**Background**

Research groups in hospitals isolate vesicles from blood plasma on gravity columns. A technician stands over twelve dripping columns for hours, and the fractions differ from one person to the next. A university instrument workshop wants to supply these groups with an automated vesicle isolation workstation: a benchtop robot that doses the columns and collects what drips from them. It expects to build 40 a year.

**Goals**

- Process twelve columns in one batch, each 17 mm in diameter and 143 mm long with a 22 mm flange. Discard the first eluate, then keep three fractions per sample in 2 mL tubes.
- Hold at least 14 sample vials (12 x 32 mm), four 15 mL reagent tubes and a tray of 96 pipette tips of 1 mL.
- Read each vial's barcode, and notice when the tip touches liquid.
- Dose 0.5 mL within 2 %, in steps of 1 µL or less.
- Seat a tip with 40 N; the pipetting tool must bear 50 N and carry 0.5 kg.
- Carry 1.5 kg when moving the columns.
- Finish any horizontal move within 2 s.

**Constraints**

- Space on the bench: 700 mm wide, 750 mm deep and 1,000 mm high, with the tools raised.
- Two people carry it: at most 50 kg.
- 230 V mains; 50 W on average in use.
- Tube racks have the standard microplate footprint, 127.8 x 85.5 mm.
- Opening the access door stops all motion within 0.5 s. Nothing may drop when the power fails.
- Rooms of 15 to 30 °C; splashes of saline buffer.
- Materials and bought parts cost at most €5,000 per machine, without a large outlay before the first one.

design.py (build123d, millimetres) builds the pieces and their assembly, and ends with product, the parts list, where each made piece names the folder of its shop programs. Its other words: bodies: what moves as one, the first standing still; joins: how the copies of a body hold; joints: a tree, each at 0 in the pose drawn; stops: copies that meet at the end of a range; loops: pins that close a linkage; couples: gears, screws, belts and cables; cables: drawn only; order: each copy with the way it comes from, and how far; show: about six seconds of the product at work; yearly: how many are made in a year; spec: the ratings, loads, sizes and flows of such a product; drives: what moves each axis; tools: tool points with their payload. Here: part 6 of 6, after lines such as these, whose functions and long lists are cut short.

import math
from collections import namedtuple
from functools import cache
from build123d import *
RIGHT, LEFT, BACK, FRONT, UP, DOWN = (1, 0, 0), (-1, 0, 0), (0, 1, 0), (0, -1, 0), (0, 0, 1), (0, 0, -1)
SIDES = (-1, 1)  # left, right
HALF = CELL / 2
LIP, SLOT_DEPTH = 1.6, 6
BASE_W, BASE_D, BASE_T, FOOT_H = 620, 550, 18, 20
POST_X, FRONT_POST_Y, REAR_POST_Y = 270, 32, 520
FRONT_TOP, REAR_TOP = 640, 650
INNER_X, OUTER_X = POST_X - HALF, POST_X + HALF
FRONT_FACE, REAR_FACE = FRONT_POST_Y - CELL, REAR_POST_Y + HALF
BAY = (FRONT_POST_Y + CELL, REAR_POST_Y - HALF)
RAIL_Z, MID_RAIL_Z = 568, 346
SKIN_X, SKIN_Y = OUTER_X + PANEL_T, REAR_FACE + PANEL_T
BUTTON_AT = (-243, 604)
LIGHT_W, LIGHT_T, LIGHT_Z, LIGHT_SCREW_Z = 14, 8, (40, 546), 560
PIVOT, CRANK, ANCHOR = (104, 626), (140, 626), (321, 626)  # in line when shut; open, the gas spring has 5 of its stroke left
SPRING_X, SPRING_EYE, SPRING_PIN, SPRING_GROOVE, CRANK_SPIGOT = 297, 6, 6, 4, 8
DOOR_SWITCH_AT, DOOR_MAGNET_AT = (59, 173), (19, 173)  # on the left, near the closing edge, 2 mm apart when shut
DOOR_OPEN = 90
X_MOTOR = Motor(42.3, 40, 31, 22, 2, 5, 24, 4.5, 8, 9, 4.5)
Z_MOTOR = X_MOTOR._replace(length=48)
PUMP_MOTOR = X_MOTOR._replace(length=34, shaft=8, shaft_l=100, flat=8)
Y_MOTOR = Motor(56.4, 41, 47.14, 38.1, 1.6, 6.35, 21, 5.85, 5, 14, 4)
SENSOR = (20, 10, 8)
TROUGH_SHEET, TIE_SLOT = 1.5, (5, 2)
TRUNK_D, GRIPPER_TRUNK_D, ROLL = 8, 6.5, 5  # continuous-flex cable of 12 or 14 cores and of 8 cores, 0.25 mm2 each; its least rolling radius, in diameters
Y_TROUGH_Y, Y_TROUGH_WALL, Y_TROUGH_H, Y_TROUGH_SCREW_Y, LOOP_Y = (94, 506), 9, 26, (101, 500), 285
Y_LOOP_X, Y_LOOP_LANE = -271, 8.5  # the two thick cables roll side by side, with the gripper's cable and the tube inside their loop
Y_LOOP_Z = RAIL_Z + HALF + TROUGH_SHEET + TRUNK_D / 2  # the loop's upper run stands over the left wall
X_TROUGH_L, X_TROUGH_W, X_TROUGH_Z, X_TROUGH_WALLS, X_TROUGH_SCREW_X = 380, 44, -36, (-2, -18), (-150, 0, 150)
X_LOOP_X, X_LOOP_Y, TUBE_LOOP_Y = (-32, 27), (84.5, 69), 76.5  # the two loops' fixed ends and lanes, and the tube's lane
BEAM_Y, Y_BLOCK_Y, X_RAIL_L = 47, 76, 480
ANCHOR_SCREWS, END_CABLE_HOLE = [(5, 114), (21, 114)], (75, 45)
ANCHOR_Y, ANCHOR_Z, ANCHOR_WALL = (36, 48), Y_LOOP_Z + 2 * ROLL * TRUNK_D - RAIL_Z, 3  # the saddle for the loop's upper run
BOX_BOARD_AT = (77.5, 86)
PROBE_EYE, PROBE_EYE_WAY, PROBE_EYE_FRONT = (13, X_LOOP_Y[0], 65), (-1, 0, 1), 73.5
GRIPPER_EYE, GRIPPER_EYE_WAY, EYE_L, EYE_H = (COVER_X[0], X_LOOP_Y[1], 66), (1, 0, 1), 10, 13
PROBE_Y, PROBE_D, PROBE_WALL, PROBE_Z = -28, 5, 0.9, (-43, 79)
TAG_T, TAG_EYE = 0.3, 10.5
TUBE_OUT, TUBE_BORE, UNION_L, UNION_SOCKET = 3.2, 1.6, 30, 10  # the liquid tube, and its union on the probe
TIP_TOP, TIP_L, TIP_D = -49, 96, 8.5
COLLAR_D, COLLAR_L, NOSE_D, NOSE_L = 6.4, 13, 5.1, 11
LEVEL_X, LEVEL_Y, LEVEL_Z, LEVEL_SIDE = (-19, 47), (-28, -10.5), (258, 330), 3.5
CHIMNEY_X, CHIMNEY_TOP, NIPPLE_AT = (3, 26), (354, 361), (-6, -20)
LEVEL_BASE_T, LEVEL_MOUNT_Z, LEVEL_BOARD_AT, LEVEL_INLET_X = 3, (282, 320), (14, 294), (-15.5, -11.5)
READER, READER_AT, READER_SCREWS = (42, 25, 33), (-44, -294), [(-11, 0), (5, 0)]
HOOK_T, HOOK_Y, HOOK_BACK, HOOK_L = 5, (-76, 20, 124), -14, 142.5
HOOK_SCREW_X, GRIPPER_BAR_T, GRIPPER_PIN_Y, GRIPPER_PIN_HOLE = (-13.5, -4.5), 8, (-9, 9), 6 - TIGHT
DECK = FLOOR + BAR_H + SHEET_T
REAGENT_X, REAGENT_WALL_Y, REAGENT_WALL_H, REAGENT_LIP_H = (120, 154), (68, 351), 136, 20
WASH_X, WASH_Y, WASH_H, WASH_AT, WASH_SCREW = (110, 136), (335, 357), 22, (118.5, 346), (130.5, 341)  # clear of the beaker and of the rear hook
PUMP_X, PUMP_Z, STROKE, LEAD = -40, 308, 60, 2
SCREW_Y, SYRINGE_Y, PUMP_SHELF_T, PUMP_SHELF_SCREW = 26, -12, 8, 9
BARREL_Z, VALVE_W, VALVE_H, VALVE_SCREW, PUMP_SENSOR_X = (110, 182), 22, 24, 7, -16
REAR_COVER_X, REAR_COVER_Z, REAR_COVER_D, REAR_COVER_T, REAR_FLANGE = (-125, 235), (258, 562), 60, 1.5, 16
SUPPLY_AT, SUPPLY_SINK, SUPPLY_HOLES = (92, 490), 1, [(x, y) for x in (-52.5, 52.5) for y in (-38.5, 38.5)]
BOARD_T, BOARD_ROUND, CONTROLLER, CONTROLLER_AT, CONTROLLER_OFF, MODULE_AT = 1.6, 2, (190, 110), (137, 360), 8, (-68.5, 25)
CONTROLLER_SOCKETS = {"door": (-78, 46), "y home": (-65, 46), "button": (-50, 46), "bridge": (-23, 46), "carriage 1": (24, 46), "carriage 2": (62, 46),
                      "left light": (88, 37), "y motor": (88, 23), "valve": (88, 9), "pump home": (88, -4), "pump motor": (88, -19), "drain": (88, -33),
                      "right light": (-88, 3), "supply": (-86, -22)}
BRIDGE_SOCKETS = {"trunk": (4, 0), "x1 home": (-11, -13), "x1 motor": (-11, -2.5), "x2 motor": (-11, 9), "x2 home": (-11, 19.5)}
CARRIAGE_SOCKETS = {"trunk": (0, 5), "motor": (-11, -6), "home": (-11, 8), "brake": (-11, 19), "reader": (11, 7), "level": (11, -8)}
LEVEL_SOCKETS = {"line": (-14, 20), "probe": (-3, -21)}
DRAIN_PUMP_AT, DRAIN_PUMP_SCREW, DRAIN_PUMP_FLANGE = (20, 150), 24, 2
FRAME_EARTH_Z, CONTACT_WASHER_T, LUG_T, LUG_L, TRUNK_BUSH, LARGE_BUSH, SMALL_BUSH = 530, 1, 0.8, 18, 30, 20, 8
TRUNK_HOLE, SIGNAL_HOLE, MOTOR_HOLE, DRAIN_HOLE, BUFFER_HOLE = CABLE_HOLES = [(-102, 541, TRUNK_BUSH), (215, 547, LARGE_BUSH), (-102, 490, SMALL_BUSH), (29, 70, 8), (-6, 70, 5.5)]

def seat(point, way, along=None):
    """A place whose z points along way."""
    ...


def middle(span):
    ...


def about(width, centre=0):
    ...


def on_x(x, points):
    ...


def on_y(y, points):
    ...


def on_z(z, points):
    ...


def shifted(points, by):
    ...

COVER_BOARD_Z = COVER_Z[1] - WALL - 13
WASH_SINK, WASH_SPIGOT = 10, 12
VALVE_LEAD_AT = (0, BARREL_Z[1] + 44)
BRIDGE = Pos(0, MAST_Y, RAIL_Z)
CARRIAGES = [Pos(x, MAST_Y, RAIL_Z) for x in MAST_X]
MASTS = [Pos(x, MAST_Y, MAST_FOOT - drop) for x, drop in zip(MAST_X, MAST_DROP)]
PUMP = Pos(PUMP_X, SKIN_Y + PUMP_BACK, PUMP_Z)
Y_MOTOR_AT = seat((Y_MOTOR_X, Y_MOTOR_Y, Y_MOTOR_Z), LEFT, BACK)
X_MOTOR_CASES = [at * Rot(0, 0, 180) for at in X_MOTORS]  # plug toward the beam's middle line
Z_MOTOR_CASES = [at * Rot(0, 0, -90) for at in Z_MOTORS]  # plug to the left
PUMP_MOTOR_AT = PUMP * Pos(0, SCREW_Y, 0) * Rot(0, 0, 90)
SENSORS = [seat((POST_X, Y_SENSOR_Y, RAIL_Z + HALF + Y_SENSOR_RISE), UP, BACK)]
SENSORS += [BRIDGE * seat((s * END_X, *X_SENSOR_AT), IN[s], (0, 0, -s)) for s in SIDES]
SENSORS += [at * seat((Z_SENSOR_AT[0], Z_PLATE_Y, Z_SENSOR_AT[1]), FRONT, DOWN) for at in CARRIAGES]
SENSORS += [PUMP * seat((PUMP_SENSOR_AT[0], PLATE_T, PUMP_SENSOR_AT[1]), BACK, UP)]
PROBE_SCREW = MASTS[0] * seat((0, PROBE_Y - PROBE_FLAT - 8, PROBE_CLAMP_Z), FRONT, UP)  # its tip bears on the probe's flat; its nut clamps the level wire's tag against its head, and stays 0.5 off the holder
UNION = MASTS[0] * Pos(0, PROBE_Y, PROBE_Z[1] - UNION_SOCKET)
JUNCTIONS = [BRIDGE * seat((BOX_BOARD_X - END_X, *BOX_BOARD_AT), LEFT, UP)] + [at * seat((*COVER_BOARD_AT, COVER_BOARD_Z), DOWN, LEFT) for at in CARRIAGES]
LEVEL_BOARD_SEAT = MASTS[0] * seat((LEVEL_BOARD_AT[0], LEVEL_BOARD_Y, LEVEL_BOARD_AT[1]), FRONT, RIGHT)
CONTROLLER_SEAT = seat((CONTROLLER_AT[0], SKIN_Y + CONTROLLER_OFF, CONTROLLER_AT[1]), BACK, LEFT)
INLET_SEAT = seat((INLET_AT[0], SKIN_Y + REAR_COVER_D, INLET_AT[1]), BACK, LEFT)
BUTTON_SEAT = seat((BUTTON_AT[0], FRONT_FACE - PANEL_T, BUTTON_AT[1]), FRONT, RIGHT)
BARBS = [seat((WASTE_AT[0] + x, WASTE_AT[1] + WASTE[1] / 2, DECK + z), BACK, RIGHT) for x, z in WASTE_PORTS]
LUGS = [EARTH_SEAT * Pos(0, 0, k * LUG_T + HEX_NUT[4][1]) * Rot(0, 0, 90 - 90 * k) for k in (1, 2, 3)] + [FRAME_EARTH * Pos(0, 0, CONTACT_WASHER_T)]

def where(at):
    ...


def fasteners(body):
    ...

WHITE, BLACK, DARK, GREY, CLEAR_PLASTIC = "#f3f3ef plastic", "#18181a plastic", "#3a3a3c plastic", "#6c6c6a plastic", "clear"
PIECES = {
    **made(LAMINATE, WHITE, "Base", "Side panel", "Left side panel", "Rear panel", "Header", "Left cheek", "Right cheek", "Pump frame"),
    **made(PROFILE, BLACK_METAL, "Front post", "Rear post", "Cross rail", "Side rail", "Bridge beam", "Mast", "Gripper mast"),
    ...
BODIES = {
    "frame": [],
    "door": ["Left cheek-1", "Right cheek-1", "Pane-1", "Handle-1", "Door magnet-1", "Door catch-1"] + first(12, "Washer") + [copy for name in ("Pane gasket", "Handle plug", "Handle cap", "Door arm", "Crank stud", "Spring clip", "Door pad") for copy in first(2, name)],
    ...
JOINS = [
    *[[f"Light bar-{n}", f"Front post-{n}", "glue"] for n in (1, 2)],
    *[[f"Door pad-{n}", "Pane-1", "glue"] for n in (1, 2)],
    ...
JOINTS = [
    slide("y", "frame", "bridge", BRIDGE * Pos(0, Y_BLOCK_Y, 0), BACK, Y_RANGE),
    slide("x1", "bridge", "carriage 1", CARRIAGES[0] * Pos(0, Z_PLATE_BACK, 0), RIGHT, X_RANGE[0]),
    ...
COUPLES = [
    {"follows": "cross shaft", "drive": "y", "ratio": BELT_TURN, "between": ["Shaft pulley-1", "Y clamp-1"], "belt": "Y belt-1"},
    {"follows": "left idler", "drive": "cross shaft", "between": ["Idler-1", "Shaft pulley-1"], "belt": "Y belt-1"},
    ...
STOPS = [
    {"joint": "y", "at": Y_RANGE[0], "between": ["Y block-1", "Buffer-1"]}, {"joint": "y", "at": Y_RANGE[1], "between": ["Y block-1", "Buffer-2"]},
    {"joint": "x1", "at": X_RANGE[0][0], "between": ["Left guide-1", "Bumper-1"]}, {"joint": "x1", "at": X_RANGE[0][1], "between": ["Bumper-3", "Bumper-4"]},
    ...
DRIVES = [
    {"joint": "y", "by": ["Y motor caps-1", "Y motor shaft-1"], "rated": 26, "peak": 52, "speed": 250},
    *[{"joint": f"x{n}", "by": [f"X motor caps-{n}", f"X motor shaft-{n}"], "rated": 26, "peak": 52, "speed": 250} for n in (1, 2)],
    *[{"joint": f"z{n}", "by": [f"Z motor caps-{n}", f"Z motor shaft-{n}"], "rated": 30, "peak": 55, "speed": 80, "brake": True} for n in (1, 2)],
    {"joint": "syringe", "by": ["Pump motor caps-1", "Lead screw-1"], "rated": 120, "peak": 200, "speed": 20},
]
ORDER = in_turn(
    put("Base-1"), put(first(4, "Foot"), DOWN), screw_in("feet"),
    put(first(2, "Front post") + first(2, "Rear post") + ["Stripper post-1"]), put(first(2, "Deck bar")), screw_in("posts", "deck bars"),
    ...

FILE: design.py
# ---- Electrics ----
# Mains: 110 to 240 V from the inlet, through its fuse and switch, to the supply. Earth runs from the inlet to the stud on the rear cover, and from there to the supply and the frame.
# 24 V, 4.5 A: supply -> controller (4 A fuse). It feeds the sensors, lights, valve, drain pump, brakes, the 5 V converter and, through the relay, the motor rail.
# Motor rail, 24 V, 3 A: the relay's coil lies in series with the header's button and the door switch's first contact, so the button or an open door cuts all drives, and the logic stays on.
# A 5 ohm thermistor holds the rail's inrush to 5 A. The button and the door's second contact also keep the drivers awake, so a stuck relay leaves no drive live; the module reads both ways and compares them.
# 5 V, 1 A: controller module, reader, level board. 3.3 V, 0.6 A: the port expander, the drivers' logic and the sensors' pull-ups. The PC plugs into the module's USB socket.
# Six DRV8825 drivers (2.2 A peak), set to these crest currents: y 1.5 A by its own cable; x1, x2 1.4 A by the bridge cable and bridge board; z1, z2 1.7 A (1.2 A rms) by the carriage cables and boards; syringe 0.8 A by its own cable.
# Inputs: y and pump sensors and the door switch by their own leads; x sensors by the bridge cable; z sensors, the level board's on/off signal and the reader's serial port by the carriage cables; the drivers' fault line.
# Each home line has a filter of 1k and 100 nF against the motor cores beside it.
# Outputs, by the port expander: valve (0.1 A), drain pump (0.2 A) and lights (0.25 A) each by a MOSFET and their own leads; the level board's supply switch, by the probe carriage's cable.
# The level sensor tares itself when it is switched on, so it is switched on after each tip is taken, just above the liquid. The motors have no encoders.
# Brakes of z1 and z2 (0.17 A each): one MOSFET with a 24 V Zener clamp, by the carriage cables and boards. They shut at once with the button, an open door, a driver's fault, disabled drivers or a sinking supply.
# After the button or the door, capacitors hold the relay in and the drivers awake for 0.07 to 0.3 s more, so the motors hold the masts until the brakes do.
# The bridge cable (12 cores) and the carriage cables (14 and 8 cores) are of a continuous-flex grade. They roll in their troughs on five diameters or more: 40 mm, and 32.5 mm for the gripper's along y.
# Leads with unlike pins have unlike plugs. Controller: door switch JST PH 4, button XH 5, motors XH 4. Carriage boards: level board PH 4, reader PH 5, motor PH 6.
# Plugs, cable ties and their pads aren't drawn

def line(d, finish, *legs):
    """A cable or tube. Each leg is a body and the corners that it is tied to there; from leg to leg it hangs free."""
    through = []
    for body, corners in legs:
        points = [Vector(corner) for corner in corners]
        ways = [(b - a).normalized() for a, b in zip(points, points[1:])]
        marks = [(points[0], ways[0])]
        for point, before, after in zip(points[1:], ways, ways[1:]):
            back = 3.1 * d * math.tan(math.radians(before.get_angle(after)) / 2)
            marks += [(point - before * back, before), (point + after * back, after)]
        marks += [(points[-1], ways[-1])]
        marks = [mark for mark, then in zip(marks, marks[1:]) if (then[0] - mark[0]).dot(mark[1]) > 0.5] + marks[-1:]
        through += [[body, [round(v, 1) for v in point], [round(v, 3) for v in way]] for point, way in marks]
    return {"d": d, "finish": finish, "through": through}


def within(frame, *points):
    return [(frame * Pos(point)).position for point in points]


def motor_plug(at, motor, out):
    """From out in front of a motor's socket into it."""
    return within(at, *[(0, y - motor.side / 2, motor.rear / 2 - motor.length) for y in (-out, 4)])


def sensor_lead(n, end, out):
    return within(SENSORS[n - 1], *[(end * (SENSOR[0] / 2 + x), 0, SENSOR[2] / 2) for x in (out, 0)])


def socket(frame, at, out):
    """From a board's socket straight out of it."""
    return within(frame, (*at, BOARD_T), (*at, BOARD_T + out))


def from_controller(name, y, *corners):
    """Rises from its socket to y, and runs behind the boards and the supply through the corners (x, z)."""
    return socket(CONTROLLER_SEAT, CONTROLLER_SOCKETS[name], y - SKIN_Y - CONTROLLER_OFF - BOARD_T) + on_y(y, corners)


SHEATH, TUBING, EARTH = "black rubber", CLEAR_PLASTIC, "green plastic"
MOTOR_D, LEAD_D, WIRE_D, HOSE_D = 4, 2.5, 2.4, 6
DROP_Y, GAP_Y, RISER_Y = 104, 506.5, 508.5  # behind the X motors; between the bridge at its rearmost and the rear posts, for leads and for thick cables
OUTER_LANE, INNER_LANE = about(Y_LOOP_LANE, Y_LOOP_X)
# A strand of the bridge's loop: its lane; how far it lies inside the thick cables; where it comes to lie under the rear rail; and the y at which it turns into its lane.
Strand = namedtuple("Strand", "d lane inside x y z turn")
STRANDS = {"bridge": Strand(TRUNK_D, INNER_LANE, 0, -205, 516, 618.5, 484),
           "carriage 1": Strand(TRUNK_D, OUTER_LANE, 0, -150, 524.5, 618.5, 487.5),
           "carriage 2": Strand(GRIPPER_TRUNK_D, OUTER_LANE, (TRUNK_D + GRIPPER_TRUNK_D) / 2, -160, 523, 626, 487.5),
           "tube": Strand(TUBE_OUT, INNER_LANE, (TRUNK_D + TUBE_OUT) / 2, -205, 516, 624.5, 484)}
TERMINALS = [(SUPPLY_AT[0] + 56, SKIN_Y + 19.5, SUPPLY_AT[1] + 40.5 - 9.5 * k) for k in range(7)]  # L, N, earth, 0 V, 0 V, 24 V, 24 V
LIVE, NEUTRAL, GROUND = within(INLET_SEAT, (7, -15.5, -32), (-7, -15.5, -32), (0, -11.5, -32))
BARRELS = [within(at, (LUG_L - 2, 0, 2), (LUG_L + 8, 0, 2)) for at in LUGS]
VALVE_PORTS = within(PUMP, *[(s * (VALVE_W / 2 + 9), SYRINGE_Y, BARREL_Z[1] + VALVE_H / 2) for s in SIDES])
DRAIN_PORTS = [(DRAIN_PUMP_AT[0] + s * 9, SKIN_Y + 36, DRAIN_PUMP_AT[1] - 28) for s in SIDES]


def into_y_trough(name):
    """Along under the rear rail, at a slant between the post and the bridge, over the belt, and down to the start of the bridge's loop."""
    _, lane, inside, x, y, z, turn = STRANDS[name]
    return [(x, y, z), (lane + y - turn, y, z), (lane, turn, z - 11), (lane, turn - 42 - inside / 2, Y_LOOP_Z + inside), (lane, LOOP_Y, Y_LOOP_Z + inside)]


def trunk(name, y, z, aside, *corners):
    """From the controller at y and z, through the rear panel aside of the hole's middle, and up ahead of the cross shaft."""
    x = TRUNK_HOLE[0] + aside
    return "frame", from_controller(name, y, (x, z), (x, TRUNK_HOLE[1])) + [(x, RISER_Y, TRUNK_HOLE[1]), (x, RISER_Y, STRANDS[name].z), *corners] + into_y_trough(name)


def anchored(name, y):
    """From the end of the bridge's loop through the anchor's saddle, and on to y."""
    strand = STRANDS[name]
    return within(BRIDGE, *[(strand.lane, along, ANCHOR_Z - strand.inside) for along in (ANCHOR_Y[0], y)])


def onto_bridge(name, aside, above, *corners):
    """Down from the anchor, and through the end plate beside the hole's middle."""
    y, z = END_CABLE_HOLE[0] + aside, END_CABLE_HOLE[1] + above
    return "bridge", anchored(name, y) + within(BRIDGE, (STRANDS[name].lane, y, z), (-226, y, z), *corners)


def in_x_trough(d, y, *xs):
    return [(x, y, X_TROUGH_Z + TROUGH_SHEET + d / 2) for x in xs]


def through_eye(n, at, way, beyond):
    """From the end of a carriage's loop through its eye."""
    return within(CARRIAGES[n - 1] * seat(at, way), (0, 0, -EYE_L / 2), (0, 0, beyond))


def trunk_plug(n, v):
    return within(JUNCTIONS[n], (CARRIAGE_SOCKETS["trunk"][0], v, BOARD_T))


def bridge_lead(name, drop, v, *corners):
    """Down from a socket in the bridge's box, to v on its board."""
    at = BRIDGE_SOCKETS[name]
    return "bridge", within(JUNCTIONS[0], (*at, BOARD_T + 2.5), (at[0] - min(18, drop - 4), v, BOARD_T + 2.5), (at[0] - drop, v, BOARD_T + 2.5)) + list(corners)


def carriage_lead(n, name, drop, x, corners, end=()):
    """From a socket under a carriage's cover, back to x behind the bridge, and down through the corners."""
    return f"carriage {n}", socket(JUNCTIONS[n], CARRIAGE_SOCKETS[name], drop) + within(CARRIAGES[n - 1], (x, DROP_Y, COVER_BOARD_Z - BOARD_T - drop), *corners) + list(end)


def up_the_guide(y, level_y):
    """Out of the probe carriage's tube guide, over the Z plate and down into the level box: the loop stays within the carriage's width."""
    x = middle(LEVEL_INLET_X)
    return within(CARRIAGES[0], (x + 3, y, 92), (x + 3, y, 178)), within(MASTS[0], (x, level_y, LEVEL_Z[1] + 28), (x, level_y, LEVEL_Z[1] - 8))


def signal_lead(name, k, x, z, *corners):
    """Along the cover's right wall and through the rear panel."""
    x, z = SIGNAL_HOLE[0] + x, SIGNAL_HOLE[1] + z
    return "frame", from_controller(name, 560 + 4 * k, (226, 432), (226, z - 22), (x, z)) + [(x, GAP_Y, z)] + list(corners)


LEVEL_GUIDE, LEVEL_ENTRY = up_the_guide(29, -19)
TUBE_GUIDE_RUN, TUBE_ENTRY = up_the_guide(35, -24)
LIGHT_TOP, UNDER_BEAM, UNDER_MID_RAIL = LIGHT_Z[1] + 4, RAIL_Z - HALF - 6, MID_RAIL_Z - HALF - 2
LIGHT_LEAD, DOOR_LEAD = shifted([(-2, -7.5), (2, -11)], TRUNK_HOLE)
# At the front of their travel the reader and the probe's mast come close to the frame, so the leads there lie in the rear slots of the left post and of the top rail.
POST_SLOT_Y, TOP_SLOT_Y, TOP_SLOT_Z = BAY[0] - SLOT_DEPTH / 2, FRONT_POST_Y - SLOT_DEPTH / 2, FRONT_TOP - HALF
WALL_Y, BEAM_BACK = REAR_FACE - 2.5, BEAM_Y + HALF + GRIPPER_TRUNK_D / 2 + 0.25  # for what runs along the rear panel, and along the beam
CABLES = [
    line(WIRE_D, "brown plastic", ("frame", [LIVE, LIVE + (0, -9, 0), (172, LIVE.Y - 9, LIVE.Z), (172, *TERMINALS[0][1:]), TERMINALS[0]])),
    line(WIRE_D, "blue plastic", ("frame", [NEUTRAL, NEUTRAL + (0, -14, 0), (166, NEUTRAL.Y - 14, NEUTRAL.Z - 8), (166, *TERMINALS[1][1:]), TERMINALS[1]])),
    line(WIRE_D, EARTH, ("frame", [GROUND, GROUND + (0, -9, 0), (GROUND.X, GROUND.Y - 9, 510), (BARRELS[1][1].X, BARRELS[1][1].Y, 516)] + BARRELS[1][::-1])),
    line(WIRE_D, EARTH, ("frame", [BARRELS[2][0], BARRELS[2][1] - (0, 0, 3), (182, 576, BARRELS[2][1].Z - 3), (170, 572, TERMINALS[2][2]), (170, *TERMINALS[2][1:]), TERMINALS[2]])),
    line(WIRE_D, EARTH, ("frame", BARRELS[0] + [(SIGNAL_HOLE[0], 582, BARRELS[0][1].Z), (SIGNAL_HOLE[0], 582, SIGNAL_HOLE[1]), (SIGNAL_HOLE[0], REAR_POST_Y, SIGNAL_HOLE[1]), (235, REAR_POST_Y, 560)] + BARRELS[3][::-1])),
    *[line(WIRE_D, colour, ("frame", socket(CONTROLLER_SEAT, shifted([CONTROLLER_SOCKETS["supply"]], (0, v))[0], y - 545.6) + [(178, y, 400), (178, y, TERMINALS[k][2]), (164, *TERMINALS[k][1:]), TERMINALS[k]]))
      for colour, k, v, y in (("black plastic", 4, -2, 578), ("red plastic", 6, 2, 574))],

    line(TRUNK_D, SHEATH, trunk("bridge", 588, 440, -8, (-160, RISER_Y, STRANDS["bridge"].z)), ("bridge", anchored("bridge", BOX_BOARD_AT[0] - 4) + within(JUNCTIONS[0], (*BRIDGE_SOCKETS["trunk"], BOARD_T)))),
    line(TRUNK_D, SHEATH, trunk("carriage 1", 579.5, 452, 0.5), onto_bridge("carriage 1", 4, 0, *in_x_trough(TRUNK_D, X_LOOP_Y[0], -160, X_LOOP_X[0])),
         ("carriage 1", through_eye(1, PROBE_EYE, PROBE_EYE_WAY, 18) + trunk_plug(1, 16))),
    line(GRIPPER_TRUNK_D, SHEATH, trunk("carriage 2", 571, 464, 8.5),
         onto_bridge("carriage 2", -4, 0, (-190, BEAM_BACK + 3.5, 16), (-170, BEAM_BACK, 16), (62, BEAM_BACK, 16), *in_x_trough(GRIPPER_TRUNK_D, X_LOOP_Y[1], 62, X_LOOP_X[1])),
         ("carriage 2", through_eye(2, GRIPPER_EYE, GRIPPER_EYE_WAY, 32.5) + trunk_plug(2, 3))),
    line(MOTOR_D, SHEATH, bridge_lead("x1 motor", 56, 8.5, *motor_plug(X_MOTOR_CASES[0], X_MOTOR, 16))),

    line(MOTOR_D, SHEATH, bridge_lead("x2 motor", 34, 13, *within(BRIDGE, (-195, 96.5, 16), *in_x_trough(MOTOR_D, 96.5, -160)), *motor_plug(X_MOTOR_CASES[1], X_MOTOR, 44))),
    line(LEAD_D, SHEATH, bridge_lead("x1 home", 12, -13, *sensor_lead(2, 1, 21))),
    line(LEAD_D, SHEATH, bridge_lead("x2 home", 44, 15, *within(BRIDGE, (-197, 91.5, 8), *in_x_trough(LEAD_D, 91.5, -165, 186), (186, 60.5, -33), (186, 60.5, 52), (186, 42, 52)), *sensor_lead(3, -1, 10))),
    *[line(MOTOR_D, SHEATH, carriage_lead(n, "motor", 39, 20, [(-14, DROP_Y, -60)], motor_plug(Z_MOTOR_CASES[n - 1], Z_MOTOR, 15))) for n in (1, 2)],
    *[line(LEAD_D, SHEATH, carriage_lead(n, "brake", 31, 24, [(22, DROP_Y, -46), (22, 85, -46), (22, 85, -61)])) for n in (1, 2)],
    line(LEAD_D, SHEATH, carriage_lead(1, "home", 35, 22, [(-8, DROP_Y, -66), (-8, 62, -88), (-21, 40, -97), (-21, 16, -97)], sensor_lead(4, 1, 8))),
    line(LEAD_D, SHEATH, carriage_lead(2, "home", 35, 22, [(-4, DROP_Y, -66), (-8, DROP_Y, -120), (-8, 17.5, -120)], sensor_lead(5, 1, 8))),
    line(LEAD_D, SHEATH, carriage_lead(1, "reader", 32, -11, [(-20, DROP_Y, -72), (-14, 60, -100), (-14, 30, -135), (-22, 30, -175), (-20, 30, -248), (-20, -14, -248), (READER_AT[0] + 7, -14, -248), (READER_AT[0] + 7, -14, READER_AT[1] + READER[2] / 2 + 15)])),
    line(LEAD_D, SHEATH, ("carriage 1", socket(JUNCTIONS[1], CARRIAGE_SOCKETS["level"], 21) + LEVEL_GUIDE), ("mast 1", LEVEL_ENTRY + within(LEVEL_BOARD_SEAT, (LEVEL_SOCKETS["line"][0] - 6, LEVEL_SOCKETS["line"][1], BOARD_T + 3), (*LEVEL_SOCKETS["line"], BOARD_T)))),
    line(1.2, SHEATH, ("mast 1", within(LEVEL_BOARD_SEAT, (*LEVEL_SOCKETS["probe"], BOARD_T), (LEVEL_SOCKETS["probe"][0] - 5, LEVEL_SOCKETS["probe"][1], BOARD_T + 3))
                       + within(MASTS[0], (NIPPLE_AT[0] + 2, NIPPLE_AT[1], 270), (NIPPLE_AT[0] + 2, NIPPLE_AT[1], 230), (0, PROBE_Y - 12, 110), (0, PROBE_Y - 12, 55)) + within(PROBE_SCREW, (TAG_EYE, 0, 0)))),

    line(MOTOR_D, SHEATH, ("frame", from_controller("y motor", 563, (10, 424), MOTOR_HOLE[:2]) + [(MOTOR_HOLE[0], 518, MOTOR_HOLE[1]), (-150, 518, MOTOR_HOLE[1])] + motor_plug(Y_MOTOR_AT, Y_MOTOR, 18))),
    line(MOTOR_D, SHEATH, ("frame", from_controller("pump motor", 572, (30, 330)) + motor_plug(PUMP_MOTOR_AT, PUMP_MOTOR, 36))),
    line(LEAD_D, SHEATH, ("frame", from_controller("pump home", 558, (20, 356), (10, 418), (-20, 418)) + sensor_lead(6, 1, 13))),
    line(LEAD_D, SHEATH, ("frame", from_controller("valve", 567, (10, 400), (PUMP_X, PUMP_Z + VALVE_LEAD_AT[1])) + within(PUMP, (0, SYRINGE_Y + 9.5, VALVE_LEAD_AT[1])))),
    line(LEAD_D, SHEATH, ("frame", from_controller("drain", SKIN_Y + REAR_COVER_D / 2, (DRAIN_PUMP_AT[0] + 12, 300), (DRAIN_PUMP_AT[0], 274), (DRAIN_PUMP_AT[0], 230)) + on_y(SKIN_Y + 12, [(DRAIN_PUMP_AT[0], DRAIN_PUMP_AT[1] + z) for z in (40, 14)]))),
    line(LEAD_D, SHEATH, signal_lead("y home", 0, 3, 3, (230, GAP_Y, RAIL_Z + HALF + 4), (POST_X, GAP_Y, RAIL_Z + HALF + 4), *sensor_lead(1, 1, 15))),
    line(LEAD_D, SHEATH, ("frame", from_controller("door", 555, (215, 428), (14, 428), DOOR_LEAD) + [(DOOR_LEAD[0], WALL_Y, DOOR_LEAD[1]), (4 - INNER_X, WALL_Y, DOOR_LEAD[1]), (4 - INNER_X, GAP_Y, 490), (4 - INNER_X, GAP_Y, 370), (4 - INNER_X, 480, UNDER_MID_RAIL)]
                          + on_x(-POST_X, [(450, UNDER_MID_RAIL), (90, UNDER_MID_RAIL), (POST_SLOT_Y, 295), (POST_SLOT_Y, 190), DOOR_SWITCH_AT]) + [(-SKIN_X, *DOOR_SWITCH_AT)])),
    line(LEAD_D, SHEATH, signal_lead("button", 2, -3, 3, (212, GAP_Y, 612), (POST_X + 3, GAP_Y, 612), (POST_X + 3, 56, 612),
                                     *on_z(TOP_SLOT_Z, [(INNER_X - HALF, 56), (INNER_X - HALF, TOP_SLOT_Y), (BUTTON_AT[0], TOP_SLOT_Y), (BUTTON_AT[0], 53)]),
                                     *within(BUTTON_SEAT, (0, 0, -47), (0, 0, -37)))),
    *[line(LEAD_D, SHEATH, (lead[0], lead[1] + [(s * (POST_X - 4), 80, UNDER_BEAM + 3), (s * (INNER_X - 4), 60, LIGHT_TOP), (s * (INNER_X - 4), FRONT_FACE - 3, LIGHT_TOP), (s * (POST_X - 3), FRONT_FACE - 3, LIGHT_TOP), (s * (POST_X + 3), FRONT_FACE - 3, LIGHT_Z[1])]))
      for s, lead in ((-1, ("frame", from_controller("left light", 559, (14, 434), LIGHT_LEAD) + [(LIGHT_LEAD[0], WALL_Y, LIGHT_LEAD[1]), (6 - INNER_X, WALL_Y, LIGHT_LEAD[1]), (6 - INNER_X, GAP_Y, 540), (4 - POST_X, 480, UNDER_BEAM + 3)])),
                      (1, signal_lead("right light", 3, -3, -3, (POST_X - 4, GAP_Y, UNDER_BEAM + 3))))],

    # Liquid: valve to probe; buffer bottle to valve; wash well to waste vessel; waste vessel to drain pump; drain pump to waste bottle. Both bottles stand outside.
    line(TUBE_OUT, TUBING, ("frame", [VALVE_PORTS[0], VALVE_PORTS[0] + (-6, 0, 0), (-80, RISER_Y + 6, VALVE_PORTS[0].Z), (-80, GAP_Y, 560), (-80, GAP_Y, 632), (-135, GAP_Y, 632), (-165, RISER_Y, STRANDS["tube"].z)] + into_y_trough("tube")),
         onto_bridge("tube", -0.5, 5.5, *in_x_trough(TUBE_OUT, TUBE_LOOP_Y, -158, X_LOOP_X[0])),
         ("carriage 1", through_eye(1, (PROBE_EYE[0], TUBE_LOOP_Y, PROBE_EYE[2]), PROBE_EYE_WAY, 16) + within(CARRIAGES[0], (-8, 58, 76)) + TUBE_GUIDE_RUN),
         ("mast 1", TUBE_ENTRY + within(MASTS[0], (NIPPLE_AT[0], -24, 310), (NIPPLE_AT[0] - 1, NIPPLE_AT[1], 268), (NIPPLE_AT[0] - 1, NIPPLE_AT[1], 230)) + within(UNION, (0, 0, 65), (0, 0, UNION_L - UNION_SOCKET)))),
    line(TUBE_OUT, TUBING, ("frame", [VALVE_PORTS[1], VALVE_PORTS[1] + (6, 0, 0), (-3, 518, VALVE_PORTS[1].Z), (4, WALL_Y, 460), (BUFFER_HOLE[0], WALL_Y, 120), (BUFFER_HOLE[0], 519, BUFFER_HOLE[1]), (BUFFER_HOLE[0], BASE_D + 20, BUFFER_HOLE[1])])),
    line(HOSE_D, TUBING, ("frame", [(*WASH_AT, DECK + REAGENT_WALL_H - WASH_SPIGOT + 2), (*WASH_AT, 82)] + within(BARBS[1], (44, -1, 36), (0, 0, 36), (0, 0, 12)))),
    line(HOSE_D, TUBING, ("frame", within(BARBS[0], (0, 0, 12), (0, 0, 58)) + [(DRAIN_HOLE[0], 490, DRAIN_HOLE[1]), (*DRAIN_PORTS[1][:2], DRAIN_HOLE[1]), DRAIN_PORTS[1]])),
    line(HOSE_D, TUBING, ("frame", [DRAIN_PORTS[0], (*DRAIN_PORTS[0][:2], HOSE_D / 2), (DRAIN_PORTS[0][0] - 60, DRAIN_PORTS[0][1], HOSE_D / 2)])),
]

product = {
    "name": "Vesicle isolation workstation",
    "yearly": 40,
    "pieces": PIECES,
    "bodies": {name: names + fasteners(name) for name, names in BODIES.items()},
    "joins": JOINS,
    "joints": JOINTS,
    "stops": STOPS,
    "loops": [{"between": [f"{hand} spring rod", "door"], "at": [s * SPRING_X, *CRANK], "axis": list(RIGHT)} for s, hand in zip(SIDES, ("left", "right"))],
    "couples": COUPLES,
    "drives": DRIVES,
    "tools": [{"on": "Tip cone-1", "at": where(MASTS[0] * Pos(0, PROBE_Y, TIP_TOP - NOSE_L)), "payload_kg": 0.5},
              {"on": "Middle hook-1", "at": where(MASTS[1] * Pos(HOOK_BACK - 21, HOOK_Y[1], 53 - GRIPPER_BAR_T - HOOK_L)), "payload_kg": 1.5}],
    "cables": CABLES,
    "order": ORDER,
    "show": [{"move": {"x1": -150, "y": -149.5, "z2": 110}, "seconds": 0.8}, {"move": {"z1": -100}, "seconds": 0.6}, {"move": {"syringe": -40, "x2": -92.5}, "seconds": 0.6}, {"move": {"z1": 0}, "seconds": 0.5},
             {"move": {"x1": 107, "y": -27}, "seconds": 0.9}, {"move": {"z1": -85}, "seconds": 0.5}, {"move": {"syringe": 0}, "seconds": 0.4}, {"move": {"z1": 0}, "seconds": 0.5},
             {"move": {"x1": 0, "z2": -94}, "seconds": 0.9}, {"move": {"z2": 110}, "seconds": 0.9},
             {"move": {"x2": 0}, "seconds": 0.4}, {"move": {"y": 0, "z2": 0, "door": DOOR_OPEN}, "seconds": 1}],
    "spec": {"size": [650, 672, None], "grams": 43800, "volts": 230, "watts": 50,
             "loads": [{"on": "Tip cone-1", "newtons": 50, "way": list(UP)}, {"on": "Middle hook-1", "newtons": 15, "way": list(DOWN)}],
             "flows": [{"of": "water", "bar": 0.2, "in": where(UNION * Pos(0, 0, UNION_L - 2)), "out": where(MASTS[0] * Pos(0, PROBE_Y, TIP_TOP - TIP_L + 6)), "bore": 0.8},
                       *[{"of": "water", "bar": 0, "in": where(at * Pos(0, 0, -7)), "out": where(at * Pos(0, 0, 12)), "bore": 2} for at in BARBS]]},
}
